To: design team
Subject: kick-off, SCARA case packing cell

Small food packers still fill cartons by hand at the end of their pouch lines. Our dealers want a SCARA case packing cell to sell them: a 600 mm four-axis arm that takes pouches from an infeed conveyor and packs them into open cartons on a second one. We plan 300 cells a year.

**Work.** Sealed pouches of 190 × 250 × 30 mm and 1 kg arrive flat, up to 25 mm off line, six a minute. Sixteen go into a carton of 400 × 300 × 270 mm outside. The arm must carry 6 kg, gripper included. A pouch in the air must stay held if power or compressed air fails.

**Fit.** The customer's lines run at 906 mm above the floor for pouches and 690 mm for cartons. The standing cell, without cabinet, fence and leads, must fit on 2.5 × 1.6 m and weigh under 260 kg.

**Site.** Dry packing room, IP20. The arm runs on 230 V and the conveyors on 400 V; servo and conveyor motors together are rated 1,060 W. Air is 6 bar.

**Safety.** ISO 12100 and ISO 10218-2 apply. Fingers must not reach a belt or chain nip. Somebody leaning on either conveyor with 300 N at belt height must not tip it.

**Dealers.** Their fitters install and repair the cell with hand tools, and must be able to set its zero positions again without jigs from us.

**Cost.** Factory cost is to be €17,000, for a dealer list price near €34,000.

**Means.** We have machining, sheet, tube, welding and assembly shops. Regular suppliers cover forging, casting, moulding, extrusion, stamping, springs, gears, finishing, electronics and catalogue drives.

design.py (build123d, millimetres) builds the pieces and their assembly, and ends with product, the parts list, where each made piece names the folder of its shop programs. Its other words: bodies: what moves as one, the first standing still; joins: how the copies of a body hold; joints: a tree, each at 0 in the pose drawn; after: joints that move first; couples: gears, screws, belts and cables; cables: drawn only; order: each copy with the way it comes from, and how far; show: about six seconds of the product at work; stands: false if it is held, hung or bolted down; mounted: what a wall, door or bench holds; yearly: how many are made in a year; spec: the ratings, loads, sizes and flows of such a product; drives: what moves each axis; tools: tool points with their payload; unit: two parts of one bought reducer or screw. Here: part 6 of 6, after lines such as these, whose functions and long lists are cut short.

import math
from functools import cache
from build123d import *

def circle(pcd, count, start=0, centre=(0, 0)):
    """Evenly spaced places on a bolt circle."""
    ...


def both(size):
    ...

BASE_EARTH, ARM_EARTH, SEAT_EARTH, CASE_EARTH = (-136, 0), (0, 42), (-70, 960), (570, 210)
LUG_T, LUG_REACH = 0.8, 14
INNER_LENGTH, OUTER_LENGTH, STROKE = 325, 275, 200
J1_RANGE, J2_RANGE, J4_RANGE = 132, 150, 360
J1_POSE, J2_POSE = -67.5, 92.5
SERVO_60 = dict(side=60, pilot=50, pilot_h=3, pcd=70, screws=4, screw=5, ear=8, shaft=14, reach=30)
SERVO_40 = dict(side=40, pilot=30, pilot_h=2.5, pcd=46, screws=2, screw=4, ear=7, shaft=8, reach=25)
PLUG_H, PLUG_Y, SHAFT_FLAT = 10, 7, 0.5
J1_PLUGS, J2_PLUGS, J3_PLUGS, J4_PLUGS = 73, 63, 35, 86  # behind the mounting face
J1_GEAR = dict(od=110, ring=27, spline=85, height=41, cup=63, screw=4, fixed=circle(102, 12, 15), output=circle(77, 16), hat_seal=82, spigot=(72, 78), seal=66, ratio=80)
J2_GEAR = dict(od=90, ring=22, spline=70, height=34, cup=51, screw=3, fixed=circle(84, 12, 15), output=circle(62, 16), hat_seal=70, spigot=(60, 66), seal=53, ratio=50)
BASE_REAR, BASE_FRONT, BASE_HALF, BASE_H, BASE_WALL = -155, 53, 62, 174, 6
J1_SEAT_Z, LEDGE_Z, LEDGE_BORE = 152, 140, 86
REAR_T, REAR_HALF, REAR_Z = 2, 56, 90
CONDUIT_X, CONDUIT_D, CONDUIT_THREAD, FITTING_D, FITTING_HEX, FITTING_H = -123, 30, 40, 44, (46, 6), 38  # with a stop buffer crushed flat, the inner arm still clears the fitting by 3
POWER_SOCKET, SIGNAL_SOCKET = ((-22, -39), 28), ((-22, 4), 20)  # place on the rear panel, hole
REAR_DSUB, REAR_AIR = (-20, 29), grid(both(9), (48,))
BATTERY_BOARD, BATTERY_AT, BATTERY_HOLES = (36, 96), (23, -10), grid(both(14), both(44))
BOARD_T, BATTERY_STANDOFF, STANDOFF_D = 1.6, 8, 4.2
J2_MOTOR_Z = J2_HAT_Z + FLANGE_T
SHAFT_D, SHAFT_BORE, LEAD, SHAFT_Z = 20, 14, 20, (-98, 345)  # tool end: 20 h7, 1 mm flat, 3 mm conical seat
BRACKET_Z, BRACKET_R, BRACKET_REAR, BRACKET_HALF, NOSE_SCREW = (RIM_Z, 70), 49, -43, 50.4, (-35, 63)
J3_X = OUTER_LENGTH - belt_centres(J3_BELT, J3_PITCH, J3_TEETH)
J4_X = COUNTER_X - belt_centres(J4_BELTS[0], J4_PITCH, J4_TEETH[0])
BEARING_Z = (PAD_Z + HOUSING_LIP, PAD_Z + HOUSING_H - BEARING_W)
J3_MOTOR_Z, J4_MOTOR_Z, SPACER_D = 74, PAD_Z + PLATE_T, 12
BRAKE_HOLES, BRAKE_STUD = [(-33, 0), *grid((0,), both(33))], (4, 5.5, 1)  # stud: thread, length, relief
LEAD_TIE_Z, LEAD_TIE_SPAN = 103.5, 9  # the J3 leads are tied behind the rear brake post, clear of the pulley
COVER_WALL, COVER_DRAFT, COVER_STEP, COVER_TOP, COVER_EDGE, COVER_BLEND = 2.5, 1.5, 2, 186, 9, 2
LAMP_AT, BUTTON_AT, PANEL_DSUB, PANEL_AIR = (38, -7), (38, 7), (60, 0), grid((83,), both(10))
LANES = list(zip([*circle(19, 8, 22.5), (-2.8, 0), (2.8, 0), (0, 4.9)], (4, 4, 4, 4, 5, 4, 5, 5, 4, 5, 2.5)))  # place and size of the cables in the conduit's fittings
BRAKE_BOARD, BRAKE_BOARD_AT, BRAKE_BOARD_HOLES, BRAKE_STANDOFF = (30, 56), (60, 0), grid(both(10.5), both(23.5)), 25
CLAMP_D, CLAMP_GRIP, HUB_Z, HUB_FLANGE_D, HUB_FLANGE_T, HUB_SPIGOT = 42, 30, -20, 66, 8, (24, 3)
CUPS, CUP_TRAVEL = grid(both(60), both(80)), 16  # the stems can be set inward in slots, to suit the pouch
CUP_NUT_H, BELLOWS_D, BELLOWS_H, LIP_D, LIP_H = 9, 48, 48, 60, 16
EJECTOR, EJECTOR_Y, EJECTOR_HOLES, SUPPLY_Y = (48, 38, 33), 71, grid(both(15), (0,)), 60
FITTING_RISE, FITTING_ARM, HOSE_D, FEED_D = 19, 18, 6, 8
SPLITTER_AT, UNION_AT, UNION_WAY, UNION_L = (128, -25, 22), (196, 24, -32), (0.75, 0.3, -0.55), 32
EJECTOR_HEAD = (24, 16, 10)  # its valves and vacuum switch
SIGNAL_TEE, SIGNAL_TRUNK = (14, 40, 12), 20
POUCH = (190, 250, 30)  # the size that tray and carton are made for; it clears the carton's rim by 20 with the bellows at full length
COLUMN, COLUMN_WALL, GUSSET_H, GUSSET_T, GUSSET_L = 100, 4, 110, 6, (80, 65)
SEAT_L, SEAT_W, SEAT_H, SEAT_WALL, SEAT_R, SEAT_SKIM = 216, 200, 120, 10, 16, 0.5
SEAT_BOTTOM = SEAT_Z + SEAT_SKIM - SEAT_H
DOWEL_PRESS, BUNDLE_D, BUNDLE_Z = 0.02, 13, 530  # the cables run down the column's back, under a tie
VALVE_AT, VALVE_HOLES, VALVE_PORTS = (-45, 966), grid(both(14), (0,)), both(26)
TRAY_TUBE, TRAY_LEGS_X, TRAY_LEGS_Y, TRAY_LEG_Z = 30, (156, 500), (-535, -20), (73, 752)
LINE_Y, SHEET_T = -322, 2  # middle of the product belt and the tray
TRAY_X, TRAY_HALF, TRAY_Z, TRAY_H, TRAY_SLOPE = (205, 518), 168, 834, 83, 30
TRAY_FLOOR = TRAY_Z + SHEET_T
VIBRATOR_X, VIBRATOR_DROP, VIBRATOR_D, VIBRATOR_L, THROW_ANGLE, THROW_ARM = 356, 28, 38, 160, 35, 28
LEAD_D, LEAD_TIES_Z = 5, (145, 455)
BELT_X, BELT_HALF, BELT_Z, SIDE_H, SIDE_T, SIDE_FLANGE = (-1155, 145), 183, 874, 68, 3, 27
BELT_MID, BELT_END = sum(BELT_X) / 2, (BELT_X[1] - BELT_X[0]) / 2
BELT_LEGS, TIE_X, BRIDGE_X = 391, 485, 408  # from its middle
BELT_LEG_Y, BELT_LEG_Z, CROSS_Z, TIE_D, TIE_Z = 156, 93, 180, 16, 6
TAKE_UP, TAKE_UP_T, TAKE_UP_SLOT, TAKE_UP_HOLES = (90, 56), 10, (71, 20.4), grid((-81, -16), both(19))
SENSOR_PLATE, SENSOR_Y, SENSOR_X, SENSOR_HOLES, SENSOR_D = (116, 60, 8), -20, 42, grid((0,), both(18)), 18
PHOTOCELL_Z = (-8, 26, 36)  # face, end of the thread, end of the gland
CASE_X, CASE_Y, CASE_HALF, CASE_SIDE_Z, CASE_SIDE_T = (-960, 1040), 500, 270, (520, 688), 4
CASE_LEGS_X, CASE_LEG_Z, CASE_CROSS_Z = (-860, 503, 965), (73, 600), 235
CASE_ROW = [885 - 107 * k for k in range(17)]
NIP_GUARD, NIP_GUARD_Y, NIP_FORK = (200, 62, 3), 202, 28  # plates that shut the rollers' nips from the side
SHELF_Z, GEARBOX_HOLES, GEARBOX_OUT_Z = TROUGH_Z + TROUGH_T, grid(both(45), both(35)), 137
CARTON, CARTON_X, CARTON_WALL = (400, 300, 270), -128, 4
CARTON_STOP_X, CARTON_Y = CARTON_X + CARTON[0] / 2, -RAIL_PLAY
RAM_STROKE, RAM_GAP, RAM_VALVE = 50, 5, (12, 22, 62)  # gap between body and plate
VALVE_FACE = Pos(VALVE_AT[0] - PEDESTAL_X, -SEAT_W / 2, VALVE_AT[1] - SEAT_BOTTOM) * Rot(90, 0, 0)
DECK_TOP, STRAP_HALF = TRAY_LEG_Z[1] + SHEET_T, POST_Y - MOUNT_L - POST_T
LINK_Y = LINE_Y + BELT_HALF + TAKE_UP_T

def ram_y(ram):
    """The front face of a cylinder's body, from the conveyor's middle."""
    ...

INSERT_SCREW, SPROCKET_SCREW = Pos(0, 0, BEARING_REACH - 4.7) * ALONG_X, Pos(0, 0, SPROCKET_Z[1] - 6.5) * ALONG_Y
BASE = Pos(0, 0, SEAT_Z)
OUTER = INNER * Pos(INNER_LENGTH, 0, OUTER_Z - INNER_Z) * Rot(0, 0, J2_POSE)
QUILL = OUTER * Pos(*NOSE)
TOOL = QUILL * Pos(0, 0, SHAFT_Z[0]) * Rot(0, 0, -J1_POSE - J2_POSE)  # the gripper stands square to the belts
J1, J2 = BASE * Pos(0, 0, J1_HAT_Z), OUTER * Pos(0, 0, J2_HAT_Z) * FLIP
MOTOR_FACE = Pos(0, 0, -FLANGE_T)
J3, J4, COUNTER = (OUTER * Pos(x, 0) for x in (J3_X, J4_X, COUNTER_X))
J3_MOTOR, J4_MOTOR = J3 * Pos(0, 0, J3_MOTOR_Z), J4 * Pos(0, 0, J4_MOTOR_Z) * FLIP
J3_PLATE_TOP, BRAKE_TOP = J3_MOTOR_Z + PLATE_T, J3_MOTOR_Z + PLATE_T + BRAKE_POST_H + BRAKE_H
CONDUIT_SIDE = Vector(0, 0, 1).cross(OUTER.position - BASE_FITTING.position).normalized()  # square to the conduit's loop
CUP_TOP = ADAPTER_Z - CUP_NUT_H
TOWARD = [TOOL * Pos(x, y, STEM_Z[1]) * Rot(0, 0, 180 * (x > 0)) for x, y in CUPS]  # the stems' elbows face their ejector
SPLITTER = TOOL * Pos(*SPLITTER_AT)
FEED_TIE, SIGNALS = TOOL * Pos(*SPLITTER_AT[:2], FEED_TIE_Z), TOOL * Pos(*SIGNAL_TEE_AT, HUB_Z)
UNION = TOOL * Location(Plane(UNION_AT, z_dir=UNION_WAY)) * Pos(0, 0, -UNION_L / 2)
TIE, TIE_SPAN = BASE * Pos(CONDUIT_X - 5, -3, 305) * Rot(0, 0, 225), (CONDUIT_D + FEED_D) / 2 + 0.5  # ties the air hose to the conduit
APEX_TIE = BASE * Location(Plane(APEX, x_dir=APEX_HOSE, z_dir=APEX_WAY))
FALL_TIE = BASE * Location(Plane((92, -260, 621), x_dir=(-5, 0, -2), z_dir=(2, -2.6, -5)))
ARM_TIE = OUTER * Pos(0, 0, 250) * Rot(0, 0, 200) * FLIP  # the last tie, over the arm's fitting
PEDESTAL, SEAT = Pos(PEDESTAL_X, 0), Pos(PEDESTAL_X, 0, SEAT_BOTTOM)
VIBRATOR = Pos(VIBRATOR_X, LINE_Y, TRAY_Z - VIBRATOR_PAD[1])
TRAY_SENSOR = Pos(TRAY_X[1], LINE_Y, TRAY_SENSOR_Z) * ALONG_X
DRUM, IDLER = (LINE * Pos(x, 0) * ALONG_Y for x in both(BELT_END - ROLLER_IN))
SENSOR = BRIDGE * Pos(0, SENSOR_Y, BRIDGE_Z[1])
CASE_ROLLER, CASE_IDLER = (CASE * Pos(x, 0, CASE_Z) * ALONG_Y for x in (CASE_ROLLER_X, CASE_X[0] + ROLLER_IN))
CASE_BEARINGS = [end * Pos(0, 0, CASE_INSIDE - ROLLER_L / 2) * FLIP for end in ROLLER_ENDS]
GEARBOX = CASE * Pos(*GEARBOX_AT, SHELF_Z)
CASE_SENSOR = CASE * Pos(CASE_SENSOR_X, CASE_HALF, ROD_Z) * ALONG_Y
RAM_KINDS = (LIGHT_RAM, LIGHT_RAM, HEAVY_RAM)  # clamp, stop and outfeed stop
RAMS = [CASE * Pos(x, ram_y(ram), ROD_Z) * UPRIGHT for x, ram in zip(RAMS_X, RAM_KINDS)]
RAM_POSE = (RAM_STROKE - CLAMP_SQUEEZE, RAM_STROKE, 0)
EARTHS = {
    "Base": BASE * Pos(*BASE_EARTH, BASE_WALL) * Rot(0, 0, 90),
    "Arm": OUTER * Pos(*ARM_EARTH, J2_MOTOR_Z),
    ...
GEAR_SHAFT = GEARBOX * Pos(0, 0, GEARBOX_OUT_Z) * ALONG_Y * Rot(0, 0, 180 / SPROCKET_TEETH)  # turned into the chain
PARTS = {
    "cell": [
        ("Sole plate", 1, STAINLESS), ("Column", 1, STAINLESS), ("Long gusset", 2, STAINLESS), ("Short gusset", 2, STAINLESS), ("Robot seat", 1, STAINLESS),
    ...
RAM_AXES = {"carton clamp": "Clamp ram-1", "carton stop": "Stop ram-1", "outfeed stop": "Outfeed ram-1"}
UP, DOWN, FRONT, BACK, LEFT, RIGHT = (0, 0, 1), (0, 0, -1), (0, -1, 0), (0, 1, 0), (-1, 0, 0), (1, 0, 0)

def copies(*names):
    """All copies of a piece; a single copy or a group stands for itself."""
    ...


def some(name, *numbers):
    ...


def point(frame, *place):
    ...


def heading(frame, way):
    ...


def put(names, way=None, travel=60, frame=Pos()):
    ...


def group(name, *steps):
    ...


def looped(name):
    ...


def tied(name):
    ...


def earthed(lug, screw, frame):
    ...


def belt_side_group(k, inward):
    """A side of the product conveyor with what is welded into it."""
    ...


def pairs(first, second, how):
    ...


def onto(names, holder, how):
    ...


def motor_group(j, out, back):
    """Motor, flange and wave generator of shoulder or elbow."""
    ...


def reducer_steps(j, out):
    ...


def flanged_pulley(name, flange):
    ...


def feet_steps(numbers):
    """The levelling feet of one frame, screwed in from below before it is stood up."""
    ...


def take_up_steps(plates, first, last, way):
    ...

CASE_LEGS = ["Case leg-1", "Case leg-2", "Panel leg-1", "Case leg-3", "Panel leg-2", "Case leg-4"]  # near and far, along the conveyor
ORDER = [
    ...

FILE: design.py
    put("@pedestal"), *[{"put": some("Floor anchor", *pair), "path": [[0, 0, 20], [x, 0, 0]]} for pair, x in zip(((1, 2), (3, 4)), both(80))],
    # base and shoulder
    group("rear panel", put("Rear panel"), put(["Battery standoff", "Power socket", "Signal socket", "Base user socket", "Base air coupling"], LEFT, 30),
          put(["Power socket nut", "Signal socket nut", "Base user socket nut", "Base air nut"], RIGHT, 30), put("Battery board", RIGHT, 30), put("Battery board screw", RIGHT, 20)),
    group("shoulder drive", *motor_group("J1", UP, DOWN)),
    group("base", put("Base"), {"put": copies("Base earth lug"), "path": [[0, 0, 40], [-40, 0, 0]]}, put("Base earth screw", UP, 200),
          put("Rating plate", FRONT, 15), put(["Base conduit fitting", "Base cable clamp"], UP, 30), put("Base conduit nut", DOWN, 20), put("@shoulder drive", UP, 130), put("J1 flange screw", UP),
          *reducer_steps("J1", UP), put("J1 stop bolt", UP, 30), put("J1 stop buffer", UP, 20), put("@rear panel", LEFT, 40), put("Rear panel screw", LEFT, 20)),
    put("@base", UP, 30), put("Base bolt", UP, 40), put(["Power plug", "Signal plug"], LEFT, 20),
    group("inner arm", put("Inner arm"), put(["Inner arm stop bolt", "J1 output O-ring"], DOWN, 40), put(["J2 stop bolt", "J2 output O-ring"], UP, 30), put("J2 stop buffer", UP, 20)),
    put("@inner arm", UP), put("J1 output screw", UP), put("Shoulder cap", UP, 20), put("Shoulder cap screw", UP, 20),
    # outer arm with its three drives
    group("elbow drive", *motor_group("J2", DOWN, UP), *reducer_steps("J2", DOWN)),
    flanged_pulley("Spline pulley", "Spline pulley flange"), flanged_pulley("Counter pulley", "Counter pulley flange"), flanged_pulley("J3 motor pulley", "J3 pulley flange"),
    group("countershaft", put("Countershaft"), put("Countershaft key", RIGHT, 10, OUTER), put("@counter pulley", UP, 50), put("Pulley spacer", UP, 40),
          put("Pinion", DOWN, 30), put("Pinion set screw-1", RIGHT, 10, OUTER), put("Pinion set screw-2", BACK, 10, OUTER)),
    group("countershaft unit", put("Bearing housing"), put(["Bearing outer ring-1", "Bearing inner ring-1"], UP, 30), put(["Outer sleeve", "Inner sleeve"], UP, 30),
          put(["Bearing outer ring-2", "Bearing inner ring-2"], UP, 20), put("Bearing keeper screw", UP, 20), put("@countershaft", DOWN, 40), put("Countershaft washer", UP, 10), put("Countershaft screw", UP, 20)),
    group("roll motor", put("J4 motor plate"), put(["J4 motor", "J4 rotor"], UP, 40), put("J4 motor screw", UP, 100), put("J4 motor pulley", DOWN, 30), put("J4 set screw", RIGHT, 15, OUTER)),
    group("lift motor", put("J3 motor plate"), put(["J3 motor", "J3 rotor"], DOWN, 40), put("J3 motor screw", DOWN, 70), put("@j3 motor pulley", UP, 30), put("J3 set screw", RIGHT, 30, OUTER)),

    group("outer arm", put("Outer arm"), put("Zero mark plate", LEFT, 15, OUTER), put("@elbow drive", UP, 90), put("J2 flange screw", UP, 100), *earthed("Arm earth lug", "Arm earth screw", "Arm"),
          put(["Spline nut bearing", "Spline nut"], UP, 110), put("Spline bearing screw", UP, 70), put("@spline pulley", UP), put("Spline pulley screw", UP),
          put("Plate spacer", UP, 30), put("@lift motor", UP, 110), put("J3 plate screw", UP),
          put("@countershaft unit", UP), looped("J4 spline belt"), put("Housing screw", UP, 30), put("@roll motor", UP, 110), looped("J4 motor belt"), put("J4 plate screw", UP, 30),
          put("Bracket dowel", UP, 20), put("Nut bracket", UP, 30), put("Bracket screw", UP, 40), put(["Screw nut bearing", "Screw nut", "Ball screw spline"], UP, 180), put("Nut bearing screw", UP, 30),
          put("Screw pulley", UP, 270), put("Screw pulley screw", UP, 30), put("Upper buffer", UP, 250), looped("J3 belt"),
          put("Brake post", UP, 40), put(["J3 brake", "J3 brake disc"], UP, 50), put("Brake screw", UP, 40), put("Brake set screw-1", RIGHT, 8, OUTER), put("Brake set screw-2", BACK, 8, OUTER), tied("Lead tie"),
          put("Lower nut cover", DOWN, 110), put("Nut cover screw", DOWN, 30), put("Lower buffer", DOWN), put("Stop collar-2", DOWN), put("Collar screw-2", BACK, 30), put("Panel post", UP, 90)),
    put("@outer arm", UP, 30), put("J2 output screw", DOWN), put("Elbow cap", DOWN, 20), put("Elbow cap screw", DOWN, 20),
    group("user panel", put("User panel"), put(["Arm conduit fitting", "Arm cable clamp"], UP, 30), put(["Brake board standoff", "Lamp", "Brake button", "Arm user socket", "Arm air coupling"], UP, 30),
          put(["Arm conduit nut", "Panel nut", "Arm user socket nut", "Arm air nut"], DOWN, 30), put("Brake board", DOWN, 20), put("Brake board screw", DOWN, 20)),
    put("@user panel", UP, 40), put("Panel screw", UP, 20), put("Cover", UP, 300), put("Cover screw", UP, 140), put("Nose screw-1", FRONT, 20, OUTER), put("Nose screw-2", BACK, 20, OUTER),
    put("Stop collar-1", UP, 20), put("Collar screw-1", BACK, 30),
    tied("Cable tie"), tied("Loop tie"), tied("Arm tie"), tied("Column tie"),
    # gripper
    group("stems", put("Cup stem"), put("Lower stem nut", UP, 60)),  # the nut goes on over the long thread, from the hose end
    group("gripper", put("Gripper plate"), put("Gripper hub", UP, 20), put("Gripper plate screw", DOWN, 30), put(["Front ejector", "Front release ring"], UP, 20),
          put(["Rear ejector", "Rear release ring"], UP, 20), put("Ejector screw", DOWN, 30),
          put("@stems", DOWN, 50), put("Upper stem nut", UP, 40), put("Cup adapter", DOWN, 20), put(["Cup fitting", "Cup bellows", "Cup lip", "Cup filter"], DOWN, 20),
          put(["Hose elbow", "Elbow release ring"], UP, 20), put(["Hose tee", "Tee release ring"], UP, 20), put("Hose stay", UP, 20), put("Stay screw", UP, 20), put("Signal tee", UP, 20), put("Signal tee screw", UP, 30)),
    put("@gripper", DOWN, 40), put("Hub set screw", LEFT, 20), put("Hub clamp screw", BACK, 30), put(["Supply tee", "Supply release ring", "Feed release ring"], RIGHT, 30),
    put("Supply tee screw", RIGHT, 20), tied("Feed tie"), put(["Hose union", "Union release ring"], RIGHT, 30),
    # tray station
    group("chute", put("Chute"), put("Chute rib", DOWN, 20)),
    group("tray", put("Tray"), put("Tray end", RIGHT, 20), put(["Near tray guide", "Far tray guide"], UP, 90), put("@chute", UP, 90), put("Tray strap", DOWN, 20), put("Vibrator pad", DOWN, 20),
          put("Photocell seat", RIGHT, 20), put("Tray photocell nut", RIGHT, 20), put("Tray photocell", RIGHT, 30), put("Tray vibrator", DOWN, 20), put("Vibrator screw", DOWN, 60),
          *[step for ks, out, back in (((1, 3), FRONT, BACK), ((2, 4), BACK, FRONT))
            for step in (put(some("Tray mount", *ks), out, 20), put(some("Strap bolt", *ks), back, 15), put(some("Tray post", *ks), out, 20), put(some("Post screw", *ks), out, 20))]),
    group("tray station", put("Deck"), put("Tray leg", DOWN, 30), put("Tray end rail-1", DOWN, 40), put("Tray end rail-2", DOWN, 40), put("Tray end rail-3", FRONT, 40), put("Tray end rail-4", BACK, 40),
          put(some("Tray side rail", 1, 3), LEFT, 40), put(some("Tray side rail", 2, 4), RIGHT, 40), put("Tray foot plate", DOWN, 20), *feet_steps(range(1, 5)),
          put("@tray", UP, 20), put("Post bolt", UP, 20), put("Post nut", DOWN, 20), tied("Leg tie")),
    put("@tray station", RIGHT, 500),
    # product conveyor
    group("sensor bridge", put("Sensor bridge"), put("Sensor plate", UP, 20), put("Sensor plate screw", UP, 20), put("Sensor plate nut", DOWN, 20),
          put("Photocell-1", UP, 40), put("Photocell nut-1", UP, 40), put("Photocell nut-2", DOWN, 20)),
    group("belt stands", put("Belt cross tube"), put(some("Belt leg", 1, 3), FRONT, 20), put(some("Belt leg", 2, 4), BACK, 20), put("Leg cap", UP, 20), put("Belt foot plate", DOWN, 20), *feet_steps(range(5, 7)),
          group("bolt-down feet", put(some("Bolt-down foot", 1, 2)), put(some("Foot nut", 9, 10), UP, 90)), put("@bolt-down feet", DOWN, 70)),
    belt_side_group(1, BACK), belt_side_group(2, FRONT),
    group("belt frame", put("Belt bed"), put("Tie rod", FRONT, 380), put("@belt side 1", FRONT, 40), put(some("Tie bolt", 1, 2), FRONT, 30), put("@belt side 2", BACK, 40), put("Tie bolt-3", BACK, 30),
          put("Belt brace", BACK, 20), put("Brace tie bolt", BACK, 30),
          put(["Drum motor axle", "Drum motor shell"], LEFT, 70), put(["Belt idler axle", "Belt idler"], RIGHT, 70), looped("Product belt"),
          *take_up_steps(["Take-up plate-1", "Drum plate-1"], 1, 8, FRONT), *take_up_steps(["Take-up plate-2", "Drum plate-2"], 9, 14, BACK),
          put(some("Jack screw", 1, 2), RIGHT), put("@belt stands", DOWN, 20), put("Leg bolt", DOWN, 20),
          put("@sensor bridge", UP), put("Bridge bolt-1", FRONT, 20), put("Bridge bolt-2", BACK, 20), *earthed("Frame earth lug-2", "Frame earth bolt-2", "Belt")),
    put("@belt frame", FRONT, 500), put("Brace bolt", FRONT, 20), put(some("Floor anchor", 5, 6), UP, 20),
    put("Tray link", BACK, 20), put("Link take-up bolt", BACK, 30), put("Link bolt", UP, 30), put("Link nut", DOWN, 20),
    # carton conveyor
    group("drive roller", put("Roller tube"), put("Plain journal", FRONT, 20), put("Roller journal", BACK, 20), put("Roller drive key", RIGHT, 15), put("Roller sprocket", BACK), put("Roller sprocket screw", DOWN, 30),
          put(["Roller bearing-1", "Roller bearing insert-1"], FRONT, 40), put(["Roller bearing-2", "Roller bearing insert-2"], BACK, 40),
          *[put(f"Insert set screw-{k + 1}", UP, 20, at * INSERT_SCREW) for k, at in enumerate(CASE_BEARINGS)]),
    group("gear motor", put(["Gear motor", "Gear motor shaft"]), put("Motor drive key", RIGHT, 15, GEAR_SHAFT), put("Motor sprocket", BACK, 40), put("Motor sprocket screw", UP, 30, GEAR_SHAFT * SPROCKET_SCREW)),
    group("near guides", put(some("Rail rod", 1, 2, 3, 4)), put(some("Rail carrier", 1, 2, 3, 4), BACK, 20), put(some("Rail back", 1, 2) + some("Rail face", 1, 2), BACK, 20), put(some("Rail screw", *range(1, 9)), FRONT, 20)),
    group("far guides", put(some("Rail rod", 5, 6, 7, 8)), put(some("Rail carrier", 5, 6, 7, 8), FRONT, 20), put(some("Rail back", 3, 4) + some("Rail face", 3, 4), FRONT, 20), put(some("Rail screw", *range(9, 17)), BACK, 20)),
    group("shelf", put("Drive guard"), put(["Shelf rib", "Baffle"], UP, 40), put("Casing floor", UP, 340), put("Shelf weld nut", DOWN, 20), put(some("Guard weld nut", 3, 4), BACK, 20)),
    group("case bed", put("Case bed"), put("Nut strip-1", BACK, 20), put("Nut strip-2", FRONT, 20), put(some("Guard weld nut", 1, 2) + copies("Nip guard"), DOWN, 20)),
    group("hood", put("Belt guard"), put("Guard weld nut-5", LEFT, 20)),
    group("clamp", put(["Carton cylinder-1", "Clamp ram"]), put("Clamp pad", FRONT, 20), put("Pad screw", FRONT, 20)),
    *[group(f"{name.lower()} gate", put([body, f"{name} ram"]), put(f"{name} finger", FRONT, 20), put(f"{name} finger screw", FRONT, 20)) for body, name in (("Carton cylinder-2", "Stop"), ("Outfeed cylinder", "Outfeed"))],
    group("case frame", put("Case side-1"), put(CASE_LEGS[::2], BACK, 20), put("Case cross tube", BACK, 20), put(CASE_LEGS[1::2], BACK, 20), put("@shelf", UP, 450),
          put("Case side-2", BACK, 20), put("Case foot plate", DOWN, 20), put(some("Rail post", 1, 3, 5, 7), FRONT, 20), put(some("Rail post", 2, 4, 6, 8), BACK, 20), *feet_steps(range(7, 9)),
          group("corner feet", put(some("Bolt-down foot", *range(3, 7))), put(some("Foot nut", *range(11, 15)), UP, 90)), put("@corner feet", DOWN, 70),
          put(["Nut plate-5", "Sensor bar", "Cylinder pad", "Outfeed pad"], BACK, 20), put("Nut plate-6", FRONT, 20), *earthed("Frame earth lug-3", "Frame earth bolt-3", "Case"),
          put("@gear motor", UP, 450), put("@drive roller", UP, 80), looped("Drive chain"), put(some("Roller bearing bolt", 1, 2), FRONT, 30), put(some("Roller bearing bolt", 3, 4), BACK, 30),
          put(some("Roller bearing nut", 1, 2), BACK, 15), put(some("Roller bearing nut", 3, 4), FRONT, 15), put("Gear motor bolt", DOWN, 30),
          put("Guard panel", FRONT, 20), put("Guard panel screw", FRONT, 20), put("Case tie rod", DOWN, 60), put(some("Case tie screw", 1, 2, 3, 4), FRONT, 20), put(some("Case tie screw", 5, 6, 7, 8), BACK, 20),
          {"put": ["@case bed"], "path": [[-NIP_FORK / 2, 0, 0], [0, 0, 220]]}, put(some("Bed screw", *range(1, len(CASE_ROW) + 1)), FRONT, 20), put(some("Bed screw", *range(len(CASE_ROW) + 1, 2 * len(CASE_ROW) + 1)), BACK, 20),
          put(["Case idler axle", "Case idler"], LEFT, 70), looped("Carton belt"), *take_up_steps("Take-up plate-3", 15, 18, FRONT), *take_up_steps("Take-up plate-4", 19, 22, BACK), put(some("Jack screw", 3, 4), LEFT),
          {"put": ["@hood"], "path": [[6, 0, 0], [0, 0, 110]]}, put(some("Belt guard screw", 1, 2), UP, 20), put("Belt casing", RIGHT, 290), put(some("Belt guard screw", 3, 4), FRONT, 20), put("Belt guard screw-5", RIGHT, 20),
          put("Photocell-2", BACK, 40), put("Photocell nut-3", BACK, 40), put("Photocell nut-4", FRONT, 20), put("@far guides", FRONT, 50), put("@near guides", BACK, 50), put("Clamp lever", UP, 30),
          put(["Cylinder bracket", "Outfeed bracket"], BACK, 80), put(["Cylinder bracket bolt", "Outfeed bracket bolt"], BACK, 20),
          *[{"put": [unit], "path": [[0, 0, 10], [0, 180, 0]]} for unit in ("@clamp", "@stop gate", "@outfeed gate")], put("Cylinder screw", UP, 35), put("Outfeed cylinder screw", UP, 50)),
    put("@case frame", BACK, 500), put(some("Floor anchor", *range(7, 11)), UP, 20), put("Carton", UP, 160),
]

# The screws of reducers, pulleys, brake, vibrator, tray mounts and take-ups go in with threadlocker, and the gripper's air threads with sealant; neither is listed
JOINS = [
    # TIG welds of pedestal and frames
    *onto(["Sole plate", "Robot seat", "Long gusset", "Short gusset"], "Column-1", "weld"), *onto(["Long gusset", "Short gusset"], "Sole plate-1", "weld"),
    *onto(["Tray leg"], "Deck-1", "weld"), *onto(["Tray end", "Near tray guide", "Far tray guide", "Chute rib", "Tray strap", "Vibrator pad"], "Tray-1", "weld"),
    *onto(["Near tray guide", "Far tray guide", "Chute rib"], "Chute-1", "weld"), *onto(["Tray strap"], "Vibrator pad-1", "weld"), *onto(["Near tray guide", "Far tray guide", "Photocell seat"], "Tray end-1", "weld"),
    *pairs(2 * copies("Tray end rail"), some("Tray leg", 1, 2, 1, 2, 3, 4, 3, 4), "weld"), *pairs(2 * copies("Tray side rail"), some("Tray leg", 1, 3, 1, 3, 2, 4, 2, 4), "weld"),
    *[join for frame in ("Tray", "Belt") for join in pairs(copies(f"{frame} foot plate"), copies(f"{frame} leg"), "weld")], *pairs(copies("Case foot plate"), CASE_LEGS, "weld"),
    *pairs(2 * copies("Belt cross tube"), some("Belt leg", 1, 3, 2, 4), "weld"), *pairs(copies("Leg cap"), some("Belt leg", 1, 3, 4, 2), "weld"), *onto(["Tie rod"], "Belt bed-1", "weld"),
    *pairs(2 * copies("Case cross tube"), CASE_LEGS[::2] + CASE_LEGS[1::2], "weld"), *pairs(CASE_LEGS, 3 * copies("Case side"), "weld"),
    *onto(CASE_LEGS[2:], "Drive guard-1", "weld"), *pairs(copies("Rail post"), 4 * copies("Case side"), "weld"),
    *pairs(copies("Rail rod"), copies("Rail carrier"), "weld"), *onto(["Plain journal", "Roller journal"], "Roller tube-1", "weld"),
    *pairs(copies("Leg weld nut"), some("Belt side", 1, 1, 1, 1, 2, 2, 2, 2), "weld"), *pairs(copies("Bridge weld nut"), some("Belt side", 1, 1, 2, 2), "weld"),
    *pairs(copies("Nut plate"), some("Belt side", 1, 1, 2, 2) + copies("Case side"), "weld"), *onto(["Nut strip", "Nip guard"], "Case bed-1", "weld"), ["Sensor bar-1", "Case side-2", "weld"],
    *pairs(copies("Belt nip guard"), some("Belt side", 1, 1, 2, 2), "weld"), *onto(["Cylinder pad", "Outfeed pad"], "Case side-2", "weld"),
    *onto(["Shelf rib", "Baffle", "Shelf weld nut"], "Drive guard-1", "weld"), *pairs(copies("Guard weld nut"), 2 * copies("Case bed") + 2 * copies("Baffle") + copies("Belt guard"), "weld"),
    ["Casing floor-1", "Shelf rib-2", "weld"], ["Casing floor-1", "Baffle-1", "weld"],
    *onto(["Base dowel"], "Robot seat-1", "press"), *onto(["Bracket dowel"], "Outer arm-1", "press"),
    *onto(["Battery standoff"], "Rear panel-1", "press"), *onto(["Brake board standoff"], "User panel-1", "press"),
    *onto(["Spline pulley flange"], "Spline pulley-1", "press"), *onto(["Counter pulley flange"], "Counter pulley-1", "press"), *onto(["J3 pulley flange"], "J3 motor pulley-1", "press"),
    *pairs(copies("J1 stop buffer", "J2 stop buffer"), copies("J1 stop bolt", "J2 stop bolt"), "press"),
    *onto(["Stop collar", "Gripper hub"], "Ball screw spline-1", "clamp"),
    ["Column tie-1", "Column-1", "tie"], ["Lead tie-1", "Brake post-1", "tie"], ["Feed tie-1", "Hose stay-1", "tie"], *onto(["Leg tie"], "Tray leg-2", "tie"),
    ["Power plug-1", "Power socket-1", "press"], ["Signal plug-1", "Signal socket-1", "press"],
    ["Upper buffer-1", "Screw pulley-1", "press"], ["Lower buffer-1", "Ball screw spline-1", "press"], ["Zero mark plate-1", "Outer arm-1", "glue"],
    ["Rating plate-1", "Base-1", "glue"], ["Carton-1", "Carton belt-1", "rests"], ["Carton belt-1", "Case bed-1", "rests"],
]


def hinge(name, on, moves, frame, axis=UP, **more):
    return {"name": name, "type": "hinge", "on": on, "moves": moves, "at": list(frame.position), "axis": axis, **more}


def reach_to(x, y):
    """Shoulder and elbow, from the pose, that bring the quill over a place."""
    elbow = math.acos((x * x + y * y - INNER_LENGTH**2 - OUTER_LENGTH**2) / (2 * INNER_LENGTH * OUTER_LENGTH))
    shoulder = math.atan2(y, x) - math.atan2(OUTER_LENGTH * math.sin(elbow), INNER_LENGTH + OUTER_LENGTH * math.cos(elbow))
    return {"shoulder": math.degrees(shoulder) - J1_POSE, "elbow": math.degrees(elbow) - J2_POSE}


# It makes half a turn with the arm on the way, so the roll stays between 0 and 75 degrees, and hose and lead stay on their side of the outer arm.
# The lift is shorter than the carton is deep, so the first layer falls the last 86, and as much more as the bellows have drawn up.
PLACE_GAP = 4
PICK, PLACE = reach_to(TRAY_X[1] - POUCH[0] / 2, LINE_Y), reach_to(CARTON_X - CARTON[0] / 2 + CARTON_WALL + PLACE_GAP + POUCH[0] / 2, CASE_Y + CARTON_Y)
PICK["roll"], PLACE["roll"] = -sum(PICK.values()), 180 - sum(PLACE.values())
PICK_LIFT = TRAY_FLOOR + POUCH[2] - (TOOL.position.Z + CUP_TOP - BELLOWS_H - LIP_H)


# ================================================================ cables and hoses
def on(body, frame, *stations):
    """Places along a cable, each with the way that it runs there."""
    return [[body, point(frame, x, y, z), heading(frame, way)] for x, y, z, way in stations]


def cable(d, *stretches, finish="black rubber"):
    return {"d": d, "finish": finish, "through": [station for stretch in stretches for station in stretch]}


def in_base(*stations):
    return on("cell", BASE, *stations)


def in_arm(*stations):
    return on("outer arm", OUTER, *stations)


def in_cell(*stations):
    return on("cell", Pos(), *stations)


def at_tool(*stations):
    return on("quill", TOOL, *stations)


CONDUIT = [*in_base((CONDUIT_X, 0, BASE_H + FITTING_H, UP)), *on("cell", TIE, (0, 0, 0, UP)), *in_base((-131, -18, 430, (0, -0.15, 1))),
           *on("inner arm", APEX_TIE, (0, 0, 0, UP)), *on("inner arm", FALL_TIE, (0, 0, 0, UP)), *on("outer arm", ARM_TIE, (0, 0, 0, UP)), *in_arm((0, 0, COVER_TOP + FITTING_H, DOWN))]


def through_conduit(lane):
    """From under the base's fitting to under the arm's."""
    (x, y), _ = LANES[lane]
    end = Vector(point(OUTER, x, y, 0)) - OUTER.position
    across, along = end.dot(CONDUIT_SIDE), end.dot(Vector(DOWN).cross(CONDUIT_SIDE))
    middle = [*in_base((CONDUIT_X, 0, BASE_H - 18, UP)), *CONDUIT, *in_arm((0, 0, COVER_TOP - 16, DOWN))]
    return [[body, list(Vector(place) + CONDUIT_SIDE * across + Vector(way).cross(CONDUIT_SIDE) * along), way] for body, place, way in middle]


def from_socket(socket, y, z):
    return in_base((BASE_REAR - REAR_T + 18, socket[0][0] + y, REAR_Z + socket[0][1] + z, RIGHT))


def power(y, z):
    return from_socket(POWER_SOCKET, y, z) + in_base((-108, y - 12, 92 + z, UP))


def signal(y, z):
    return from_socket(SIGNAL_SOCKET, y, z) + in_base((-112, y - 14, 120 + z, (0, 0.3, 1)))


def to_j2(y):
    return in_arm((-SERVO_60["side"] / 2 - PLUG_H / 2, y, J2_MOTOR_Z + J2_PLUGS + 8, DOWN))


def to_j3(side):
    x, y = J3_X + BRAKE_HOLES[0][0] - LEAD_TIE_SPAN, 2.5 * side
    return in_arm((24, y, 134, (1, 0, -0.9)), (x, y, LEAD_TIE_Z + 6, DOWN), (x, y, J3_MOTOR_Z - 2, DOWN), (J3_X - SERVO_40["side"] / 2 - PLUG_H / 2, PLUG_Y * side, J3_MOTOR_Z - J3_PLUGS + 8, DOWN))


J4_PLUG = (J4_X - SERVO_40["side"] / 2 - PLUG_H, J4_MOTOR_Z + J4_PLUGS)
J1_PLUG = (-SERVO_60["side"] / 2 - PLUG_H, J1_SEAT_Z - J1_PLUGS)
BOARD_PLUGS = {"supply": (0, 16), "J3 brake": (9, 9), "J4 brake": (9, -9), "lamp": (-9, -9), "button": (-9, 9)}  # on the brake board
BATTERY_PLUG = (0, 38)


def to_j4(y):
    return in_arm((38, y, 139, RIGHT), (J4_PLUG[0], y, J4_PLUG[1], RIGHT))


def at_board(plug, way):
    return in_arm((BRAKE_BOARD_AT[0] + BOARD_PLUGS[plug][0], BOARD_PLUGS[plug][1], COVER_TOP - BRAKE_STANDOFF - BOARD_T - 1, way))


def to_cabinet(d, x, y, z):
    """From a place down to the floor, and back along it toward the control cabinet."""
    return in_cell((x, y, z, DOWN), (x, y, 130, DOWN), (x, y + 60, 30, (0, 1, -0.4)), (x + 10, y + 130, d / 2, (0.28, 1, 0)), (x + 38, y + 230, d / 2, (0.28, 1, 0)))


def down_column(d, x, z):
    return in_cell((x, (COLUMN + d) / 2, z, DOWN)) + to_cabinet(d, x, (COLUMN + d) / 2, BUNDLE_Z)


def from_lug(frame, body="cell"):
    return on(body, EARTHS[frame], (LUG_REACH, 0, 2.5, RIGHT))


def earth_wire(d, *stretches):
    return cable(d, *stretches, finish="#a9c22a rubber")


def coil(x, y, z, d, pitch, turns):
    """Places round a spiral lead that rises from the gripper."""
    return [(x + dx, y + dy, z + pitch * k / 4, (-dy, dx, pitch / 2 / math.pi)) for k, (dx, dy) in enumerate(turns * circle(d, 4, 180))]


def down_tray_leg(x):
    """Over the deck's edge and down the leg, under its ties."""
    x, y = TRAY_LEGS_X[0] + x, TRAY_LEGS_Y[1] + (TRAY_TUBE + LEAD_D) / 2
    return in_cell((x, y - 18, DECK_TOP + 14, BACK), (x, y + 4, DECK_TOP - 4, DOWN)) + to_cabinet(LEAD_D, x, y, 600)


INLET = (EJECTOR[0] / 2 + 10, HUB_Z + EJECTOR[2] / 2)
LOOP_TIES, LEAD_LANE = [("inner arm", APEX_TIE), ("inner arm", FALL_TIE), ("outer arm", ARM_TIE)], (TIE_SPAN - 3.2, 5.2)
CASE_DROP_X = 140  # where the leads and hoses of the loading place go down to the floor
VALVE_PORT_Y, VALVE_PORT_Z = -SEAT_W / 2 - 9, VALVE_AT[1] - 22

# Rails, all from the control cabinet, which is left out:
#   325 V link, from 230 V mains by a 10 A breaker: four servo amplifiers, by the power cable (16 cores of 0.75 mm2) and the power socket.
#     J1 2.8 A, 8.4 A peak; J2 1.6 A, 4.8 A peak; J3 and J4 1.1 A, 3.3 A peak; each has a 4-core cable with earth from the socket.
#   24 V 3 A, in two branches with a 1 A fuse each. One is the brake output of the controller, by the signal cable and a 4-core cable to the brake board,
#     which feeds the J3 brake (0.25 A), the J4 brake (0.3 A), the motor-on lamp and the release button. The other (0.5 A) feeds the air valve, the three
#     photocells and the three carton cylinders, each by its lead, and both ejectors by the 6-core spiral lead
#     (outputs for suction and blow-off, and an input for each vacuum switch).
#   24 V 5 A, a supply of its own with a 4 A fuse: the vibrator (1 A), by its lead, from a DC motor driver with a 0.1 s ramp and a 3 A limit.
#     The controller only switches that driver's isolated enable input.
#   5 V 1 A: the four encoder inputs, by the signal cable and the signal socket; the battery board holds their turn counts at 3.6 V.
#   400 V three-phase, by a 4 A breaker: two inverters, for the drum motor (0.3 A) and the gear motor (0.7 A), each by its lead.
#   6 bar: to the carton cylinders, and by the air valve to both ejectors. The arm swings only while both vacuum switches report a grip, and lowers
#     only while stop and clamp are out. Without 24 V the air valve and the suction valves stand open; without air the non-return valves keep the vacuum.
#     A pouch is let go by a blow-off pulse. A 15-core cable and two hoses are spare for the user.
#   Earth: from the power socket to the base and to the outer arm, and from the cabinet to the pedestal and both conveyors. Panels are bare under their screws.
# The stop button on the cabinet has the amplifiers brake all axes, and then opens the contactors and drops the brake output: both brakes close.
# If power fails, the amplifiers short the motors' windings. The range is kept by software limits; the hard stops are for jogging and for moving by hand.
CABLES = [
    cable(CONDUIT_D, CONDUIT),
    # inside the arm
    cable(5, from_socket(POWER_SOCKET, 5, -6), in_base((J1_PLUG[0], -PLUG_Y, J1_PLUG[1], RIGHT))),  # J1 motor
    cable(4, from_socket(SIGNAL_SOCKET, 0, -6), in_base((J1_PLUG[0], PLUG_Y, J1_PLUG[1], RIGHT))),  # J1 encoder
    cable(3, from_socket(SIGNAL_SOCKET, 6, -2), in_base((-116, 2, 108, (0, 0.7, 0.7)), (BASE_REAR - REAR_T + BATTERY_STANDOFF + BOARD_T + 1, BATTERY_AT[0] + BATTERY_PLUG[0], REAR_Z + BATTERY_AT[1] + BATTERY_PLUG[1], LEFT))),  # battery
    cable(5, power(-6, -4), through_conduit(4), to_j2(-PLUG_Y)),  # J2 motor
    cable(4, signal(-5, 0), through_conduit(3), to_j2(PLUG_Y)),  # J2 encoder
    cable(5, power(-6, 4), through_conduit(6), to_j3(-1)),  # J3 motor
    cable(4, signal(0, 0), through_conduit(1), to_j3(1)),  # J3 encoder
    cable(5, power(0, 0), through_conduit(7), to_j4(-PLUG_Y)),  # J4 motor
    cable(4, signal(2, 5), through_conduit(0), to_j4(PLUG_Y)),  # J4 encoder
    cable(4, signal(-3, 5), through_conduit(8), in_arm((32, 4, 134, RIGHT)), at_board("supply", UP)),  # 24 V
    cable(2, at_board("J3 brake", DOWN), in_arm((J3_X - 5, 14, BRAKE_TOP, DOWN))),
    cable(2, at_board("J4 brake", DOWN), in_arm((J4_PLUG[0], -PLUG_Y, J4_PLUG[1] + 5, RIGHT))),
    *[cable(2, at_board(plug, DOWN), in_arm((44.5, y, 147, LEFT), (x, y, 156, UP), (x, y, COVER_TOP - 16, UP))) for plug, (x, y) in (("lamp", LAMP_AT), ("button", BUTTON_AT))],
    cable(5, in_base((BASE_REAR - REAR_T + 9, REAR_DSUB[0], REAR_Z + REAR_DSUB[1], RIGHT)), through_conduit(9), in_arm((21, 0, 152, RIGHT), (PANEL_DSUB[0], 0, COVER_TOP - 9, (1, 0, 0.8)))),  # user cable
    *[cable(4, in_base((BASE_REAR - REAR_T + 8, y, REAR_Z + z, RIGHT)), through_conduit(lane), in_arm((28, out, 142, RIGHT), (64, 1.3 * out, 140, RIGHT), (x, out, 162, UP), (x, out, COVER_TOP - 8, UP)), finish="blue rubber")
      for (y, z), (x, out), lane in zip(REAR_AIR, PANEL_AIR, (5, 2))],  # user air
    earth_wire(2.5, from_lug("Base"), in_base((-124, 26, 16, (1, 0, 0.4)), (-114, -6, 34, (0, -1, 0.3)), (BASE_REAR - REAR_T + 18, POWER_SOCKET[0][0] - 2, REAR_Z + POWER_SOCKET[0][1] - 9, LEFT))),
    earth_wire(2.5, power(0, 7), through_conduit(10), in_arm((6, 24, 132, (0.3, 1, -1)), (24, 42, 90, DOWN), (26, 42, 44, DOWN), (ARM_EARTH[0] + LUG_REACH, ARM_EARTH[1], J2_MOTOR_Z + 2.5, LEFT))),
    # power and signal cables
    cable(13, in_base((BASE_REAR - REAR_T - 39, POWER_SOCKET[0][0], REAR_Z + POWER_SOCKET[0][1], LEFT), (-242, -24, -5, DOWN), (-178, -22, -145, (0.5, 0.25, -1)), (-100, 58, -270, (0.5, 0.2, -1))), down_column(13, -66, 620)),
    cable(10, in_base((BASE_REAR - REAR_T - 37, SIGNAL_SOCKET[0][0], REAR_Z + SIGNAL_SOCKET[0][1], LEFT), (-230, -2, 48, DOWN), (-160, 0, -145, (0.4, 0.3, -1)), (-88, 70, -260, (0.5, 0.2, -1))), down_column(10, -54, 620)),
    # air: valve, along the conduit, to the supply tee, the ejectors and the cups; the loop at the gripper pays out for lift and roll
    cable(FEED_D, in_cell((VALVE_AT[0] + VALVE_PORTS[1], VALVE_PORT_Y, VALVE_PORT_Z, DOWN), (26, -84, 845, (0.15, 0.45, -1)), (26, 56, 680, (-0.1, 0.3, -1))), down_column(FEED_D, 2, 580)),
    cable(FEED_D, in_cell((VALVE_AT[0] + VALVE_PORTS[0], VALVE_PORT_Y, VALVE_PORT_Z, DOWN), (-115, -106, 880, LEFT), (-182, -88, 950, (-0.25, 0.15, 1)), (-200, -56, 1150, (0.1, 0.2, 1))),
          on("cell", TIE, (TIE_SPAN, 0, -20, UP), (TIE_SPAN, 0, 20, UP)), in_base((-148, -30, 430, (0, -0.15, 1))),
          *[on(body, tie, (TIE_SPAN, 0, 0, UP)) for body, tie in LOOP_TIES], in_arm((-22, -44, 199, (0.1, -1, -0.7)), (-4, -80, 134, (0.6, -0.3, -1))),
          at_tool((-3, -120, 111, (1, 0.15, -0.15)), (140, -85, 114, (1, 0.8, 0)), (197, 6, 119, (-0.7, 1, 0.1)), (151, 20, 113, (-1, -0.4, -0.4))), on("quill", FEED_TIE, (0, 0, 6, DOWN)), on("quill", SPLITTER, (0, 0, 8, DOWN))),
    cable(HOSE_D, at_tool((SPLITTER_AT[0], SPLITTER_AT[1] - 8, SPLITTER_AT[2], FRONT), (SPLITTER_AT[0], SPLITTER_AT[1] - 24, SPLITTER_AT[2], FRONT), (170, -93, 52, RIGHT), (202, -76, 26, (0, 0.6, -1)),
                          (155, -SUPPLY_Y, INLET[1], LEFT), (INLET[0], -SUPPLY_Y, INLET[1], LEFT))),
    cable(HOSE_D, at_tool((SPLITTER_AT[0], SPLITTER_AT[1] + 8, SPLITTER_AT[2], BACK), (SPLITTER_AT[0], SPLITTER_AT[1] + 24, SPLITTER_AT[2], BACK), (141, 23, 12, (1, 0.5, -0.8))), on("quill", UNION, (0, 0, -5, UP), (0, 0, UNION_L + 5, UP)),
          at_tool((220, 51, -67, (-0.6, 1, -1)), (183, 64, -76, (-1, -0.2, 0.3)), (106, SUPPLY_Y, -12, (-1, 0, 0.45)), (62, SUPPLY_Y, INLET[1], LEFT), (INLET[0], SUPPLY_Y, INLET[1], LEFT))),
    *[cable(HOSE_D, on("quill", at, (8, 0, FITTING_RISE, RIGHT), (CUPS[-1][0] - 8, 0, FITTING_RISE, RIGHT))) for at in TOWARD],
    # both ejectors are plugged into the signal tee; from there a spiral lead stretches with lift and roll, and goes back along the air hose
    *[cable(3, at_tool((2 - EJECTOR[0] / 2, side * SUPPLY_Y, HUB_Z + EJECTOR[2] + EJECTOR_HEAD[2] / 2, LEFT), (-58, side * 50, 6, (-0.8, -0.6 * side, -1))),
            on("quill", SIGNALS, (0, side * SIGNAL_TEE[1] / 2, SIGNAL_TEE[2] / 2, (0, -side, 0)))) for side in both(1)],
    cable(4, on("quill", SIGNALS, (-SIGNAL_TRUNK, 0, SIGNAL_TEE[2] / 2, LEFT)), at_tool((-122, -40, -4, (-0.2, -1, 0.15)), *coil(-120, -138, 8, 26, 7, 9), (-128, -162, 100, (0.2, -0.1, 1))),
          in_arm((22, -74, 125, (-0.6, 0.1, 1)), (-11, -54, 204, (-0.3, 1, 1))), *[on(body, tie, (*LEAD_LANE, 0, DOWN)) for body, tie in LOOP_TIES[::-1]],
          in_base((-140, -36, 430, (0, 0.15, -1))), on("cell", TIE, (*LEAD_LANE, 20, DOWN), (*LEAD_LANE, -20, DOWN)),
          in_cell((-205, -64, 1150, (-0.1, -0.1, -1)), (-176, -50, 900, (0.3, 0.4, -1)), (-100, 56, 720, (0.4, 0.2, -1))), down_column(4, -45, 580), finish="grey rubber"),
    # leads of the cell
    cable(4, on("cell", SEAT * VALVE_FACE, (74, 0, 11, RIGHT)), in_cell((52, -110, 930, DOWN), (36, 56, 720, (-0.2, 0.3, -1))), down_column(4, -6, 580)),  # valve
    cable(4, on("cell", SENSOR, (SENSOR_X, 0, PHOTOCELL_Z[2], UP), (SENSOR_X, 24, 58, BACK), (SENSOR_X, 90, 12, BACK), (SENSOR_X, 195, 10, BACK), (SENSOR_X, 222, -25, DOWN)),
          in_cell((-92, -66, 790, (-0.1, 0.6, -1)), (-92, 52, 690, (0.1, 0.4, -1))), down_column(4, -75, 580)),
    cable(4, on("cell", CASE_SENSOR, (0, 0, PHOTOCELL_Z[2], UP), (0, 30, 58, BACK)), to_cabinet(4, CASE_DROP_X, CASE_Y + CASE_HALF + 20, 560)),

    *[cable(d, on("cell", at, (0, port, -ram["body"][2], DOWN), (0, -10, -ram["body"][2] - port - 10, FRONT)), to_cabinet(d, x + port, CASE_Y + ram_y(ram) + ram["body"][2] + port, 500))
      for at, ram, x in zip(RAMS, RAM_KINDS, (CASE_DROP_X, CASE_DROP_X + 25, CASE_LEGS_X[1])) for d, port in zip((HOSE_D, LEAD_D), ram["ports"])],  # air and lead of each carton cylinder
    earth_wire(4, from_lug("Seat"), in_cell((SEAT_EARTH[0], SEAT_W / 2 + 2.5, SEAT_BOTTOM, DOWN)), down_column(4, -22, 700)),
    earth_wire(4, from_lug("Belt"), to_cabinet(4, BELT_MID - BELT_LEGS - 25, LINE_Y + BELT_LEG_Y + 55, 640)),
    earth_wire(4, from_lug("Case"), in_cell((CASE_LEGS_X[1], CASE_Y + CASE_EARTH[1], SHELF_Z + 4, LEFT)), to_cabinet(4, CASE_LEGS_X[1] - 60, CASE_Y + CASE_EARTH[1], 220)),
    cable(7, on("cell", DRUM, (0, 0, BELT_HALF + TAKE_UP_T + 2, UP), (0, 50, BELT_HALF + 60, BACK)), to_cabinet(7, BELT_MID - BELT_LEGS, LINE_Y + BELT_LEG_Y + 55, 640)),  # drum motor
    cable(9, on("cell", GEARBOX, (-180, 0, 165, LEFT), (-330, 60, 165, (-1, 1, 0)), (-352, 150, 120, (0, 1, -1))), to_cabinet(9, CASE_LEGS_X[1] - 38, CASE_Y + CASE_HALF + 8, 280)),  # gear motor
    cable(LEAD_D, on("cell", VIBRATOR, (-34, -40, -VIBRATOR_DROP, LEFT), (-150, -10, -62, (-1, 0.8, -0.1)), (-200, 150, -68, BACK)), down_tray_leg(-LEAD_D / 2)),  # vibrator
    cable(LEAD_D, on("cell", TRAY_SENSOR, (0, 0, PHOTOCELL_Z[2] - PHOTOCELL_Z[0], UP)), in_cell((575, LINE_Y + 60, 810, (-0.2, 1, -0.7)), (490, LINK_Y + 40, DECK_TOP + 6, (-1, 0.6, 0)), (220, LINK_Y + 76, DECK_TOP + 4, LEFT)),
          down_tray_leg(LEAD_D / 2)),
]
product = {
    "name": "SCARA case packing cell",
    "yearly": 300,
    "pieces": {name: spec if "bought" in spec else spec | {"folder": spec["folder"] or name.lower().replace(" ", "_").replace("-", "_")} for rows in PARTS.values() for name, _, spec in rows},
    "bodies": {body: copies(*[name for name, _, _ in rows]) for body, rows in PARTS.items()},
    "joins": JOINS,
    # The ranges are the bare arm's. In the cell the controller also keeps the gripper off pedestal, tray and carton, and its hose from winding up
    "joints": [
        hinge("shoulder", "cell", "inner arm", J1 * Pos(0, 0, J1_GEAR["ring"] / 2), range=[-J1_RANGE - J1_POSE, J1_RANGE - J1_POSE]),
        hinge("elbow", "inner arm", "outer arm", J2 * Pos(0, 0, J2_GEAR["ring"] / 2), range=[-J2_RANGE - J2_POSE, J2_RANGE - J2_POSE]),
        hinge("roll", "outer arm", "spline nut", QUILL, range=both(J4_RANGE)),
        # Over the tray the controller ends the lift on the pouch; its whole stroke is free once the arm has swung over the carton.
        {"name": "lift", "type": "slide", "on": "spline nut", "moves": "quill", "at": list(QUILL.position), "axis": UP, "range": [-STROKE, 0], "after": PLACE},
        hinge("shoulder rotor", "cell", "shoulder rotor", J1 * MOTOR_FACE),
        hinge("elbow rotor", "outer arm", "elbow rotor", J2 * MOTOR_FACE),
        hinge("screw nut", "outer arm", "screw nut", QUILL * Pos(0, 0, BRACKET_Z[1])),
        hinge("lift rotor", "outer arm", "lift rotor", J3_MOTOR),
        hinge("countershaft", "outer arm", "countershaft", COUNTER * Pos(0, 0, BEARING_Z[0])),
        hinge("roll rotor", "outer arm", "roll rotor", J4_MOTOR),
        hinge("product belt", "cell", "drum", DRUM, BACK),
        hinge("belt idler", "cell", "belt idler", IDLER, BACK),
        hinge("carton belt", "cell", "gear motor shaft", GEAR_SHAFT, BACK),
        hinge("drive roller", "cell", "drive roller", CASE_ROLLER, BACK),
        hinge("case idler", "cell", "case idler", CASE_IDLER, BACK),
        *[{"name": name, "type": "slide", "on": "cell", "moves": name, "at": list(at.position), "axis": FRONT, "range": [-out, 0] if out else [0, RAM_STROKE]} for name, at, out in zip(RAM_AXES, RAMS, RAM_POSE)],
    ],
    "couples": [
        # With the flexspline held and the circular spline as output, a reducer's ratio is one more than its catalogue's.
        {"follows": "shoulder rotor", "drive": "shoulder", "ratio": J1_GEAR["ratio"] + 1, "between": ["J1 wave generator-1", "J1 circular spline-1"], "unit": True},
        {"follows": "elbow rotor", "drive": "elbow", "ratio": -J2_GEAR["ratio"] - 1, "between": ["J2 wave generator-1", "J2 circular spline-1"], "unit": True},
        {"follows": "screw nut", "drive": "lift", "ratio": -360 / LEAD, "between": ["Screw nut-1", "Ball screw spline-1"], "unit": True},
        {"follows": "lift rotor", "drive": "screw nut", "between": ["J3 motor pulley-1", "Screw pulley-1"], "belt": "J3 belt-1"},
        {"follows": "countershaft", "drive": "roll", "between": ["Pinion-1", "Spline pulley-1"], "belt": "J4 spline belt-1"},
        {"follows": "roll rotor", "drive": "countershaft", "between": ["J4 motor pulley-1", "Counter pulley-1"], "belt": "J4 motor belt-1"},
        {"follows": "belt idler", "drive": "product belt", "between": ["Belt idler-1", "Drum motor shell-1"], "belt": "Product belt-1"},
        {"follows": "drive roller", "drive": "carton belt", "between": ["Roller sprocket-1", "Motor sprocket-1"], "belt": "Drive chain-1"},
        {"follows": "case idler", "drive": "drive roller", "between": ["Case idler-1", "Roller tube-1"], "belt": "Carton belt-1"},
    ],
    # Ratings: motor torque x ratio, at 70% for a reducer and 90% for each belt and the screw; peak is three times rated, but twice on the conveyors,
    # and at the shoulder the amplifier limits it to the 178 N m that the reducer bears in starts and stops.
    "drives": [
        {"joint": "shoulder", "by": ["J1 motor-1", "J1 rotor-1"], "rated": 70, "peak": 178, "speed": 375},
        {"joint": "elbow", "by": ["J2 motor-1", "J2 rotor-1"], "rated": 22, "peak": 66, "speed": 588},
        {"joint": "lift", "by": ["J3 motor-1", "J3 rotor-1"], "rated": 108, "peak": 324, "speed": 1100, "brake": True, "with": "roll"},
        {"joint": "roll", "by": ["J4 motor-1", "J4 rotor-1"], "rated": 3.7, "peak": 11, "speed": 2000, "brake": True},
        {"joint": "product belt", "by": ["Drum motor axle-1", "Drum motor shell-1"], "rated": 5, "peak": 10, "speed": 650},
        {"joint": "carton belt", "by": ["Gear motor-1", "Gear motor shaft-1"], "rated": 14, "peak": 28, "speed": 560},
        # 6 bar on the ring and on the whole of a piston
        *[{"joint": name, "by": [body, ram], "rated": ring, "peak": whole, "speed": 200}
          for (name, ram), body, (ring, whole) in zip(RAM_AXES.items(), copies("Carton cylinder", "Outfeed cylinder"), ((50, 67), (50, 67), (141, 188)))],
    ],
    # The payload includes the 2 kg of the gripper.
    "tools": [{"on": "Ball screw spline-1", "at": list(TOOL.position), "payload_kg": 6}],
    "cables": CABLES,
    "order": ORDER,
    "show": [
        {"move": PICK | {"product belt": 400}, "seconds": 0.8},
        {"move": {"lift": PICK_LIFT}, "seconds": 0.5},
        {"move": {"lift": 0}, "seconds": 0.5},
        {"move": PLACE | {"product belt": 1200}, "seconds": 1.5},
        {"move": {"lift": -STROKE}, "seconds": 0.6},
        {"move": {"lift": 0}, "seconds": 0.6},
        {"move": {"shoulder": 0, "elbow": 0, "roll": 0, "product belt": 2000, "carton clamp": -RAM_POSE[0], "carton stop": -RAM_STROKE, "outfeed stop": RAM_STROKE}, "seconds": 1.5},
    ],
    "stands": False,
    "mounted": copies("Floor anchor", "Bolt-down foot"),
    # Volts are the arm's; the watts include the two conveyors, which run on 400 V
    "spec": {"grams": 208000, "volts": 230, "watts": 1060, "ip": 20,
             "flows": [{"of": "air", "bar": 0.8, "in": point(TOOL, *cup, CUP_TOP - 20), "out": point(elbow, 6, 0, FITTING_RISE), "bore": 4} for cup, elbow in zip(CUPS, TOWARD)]},
}
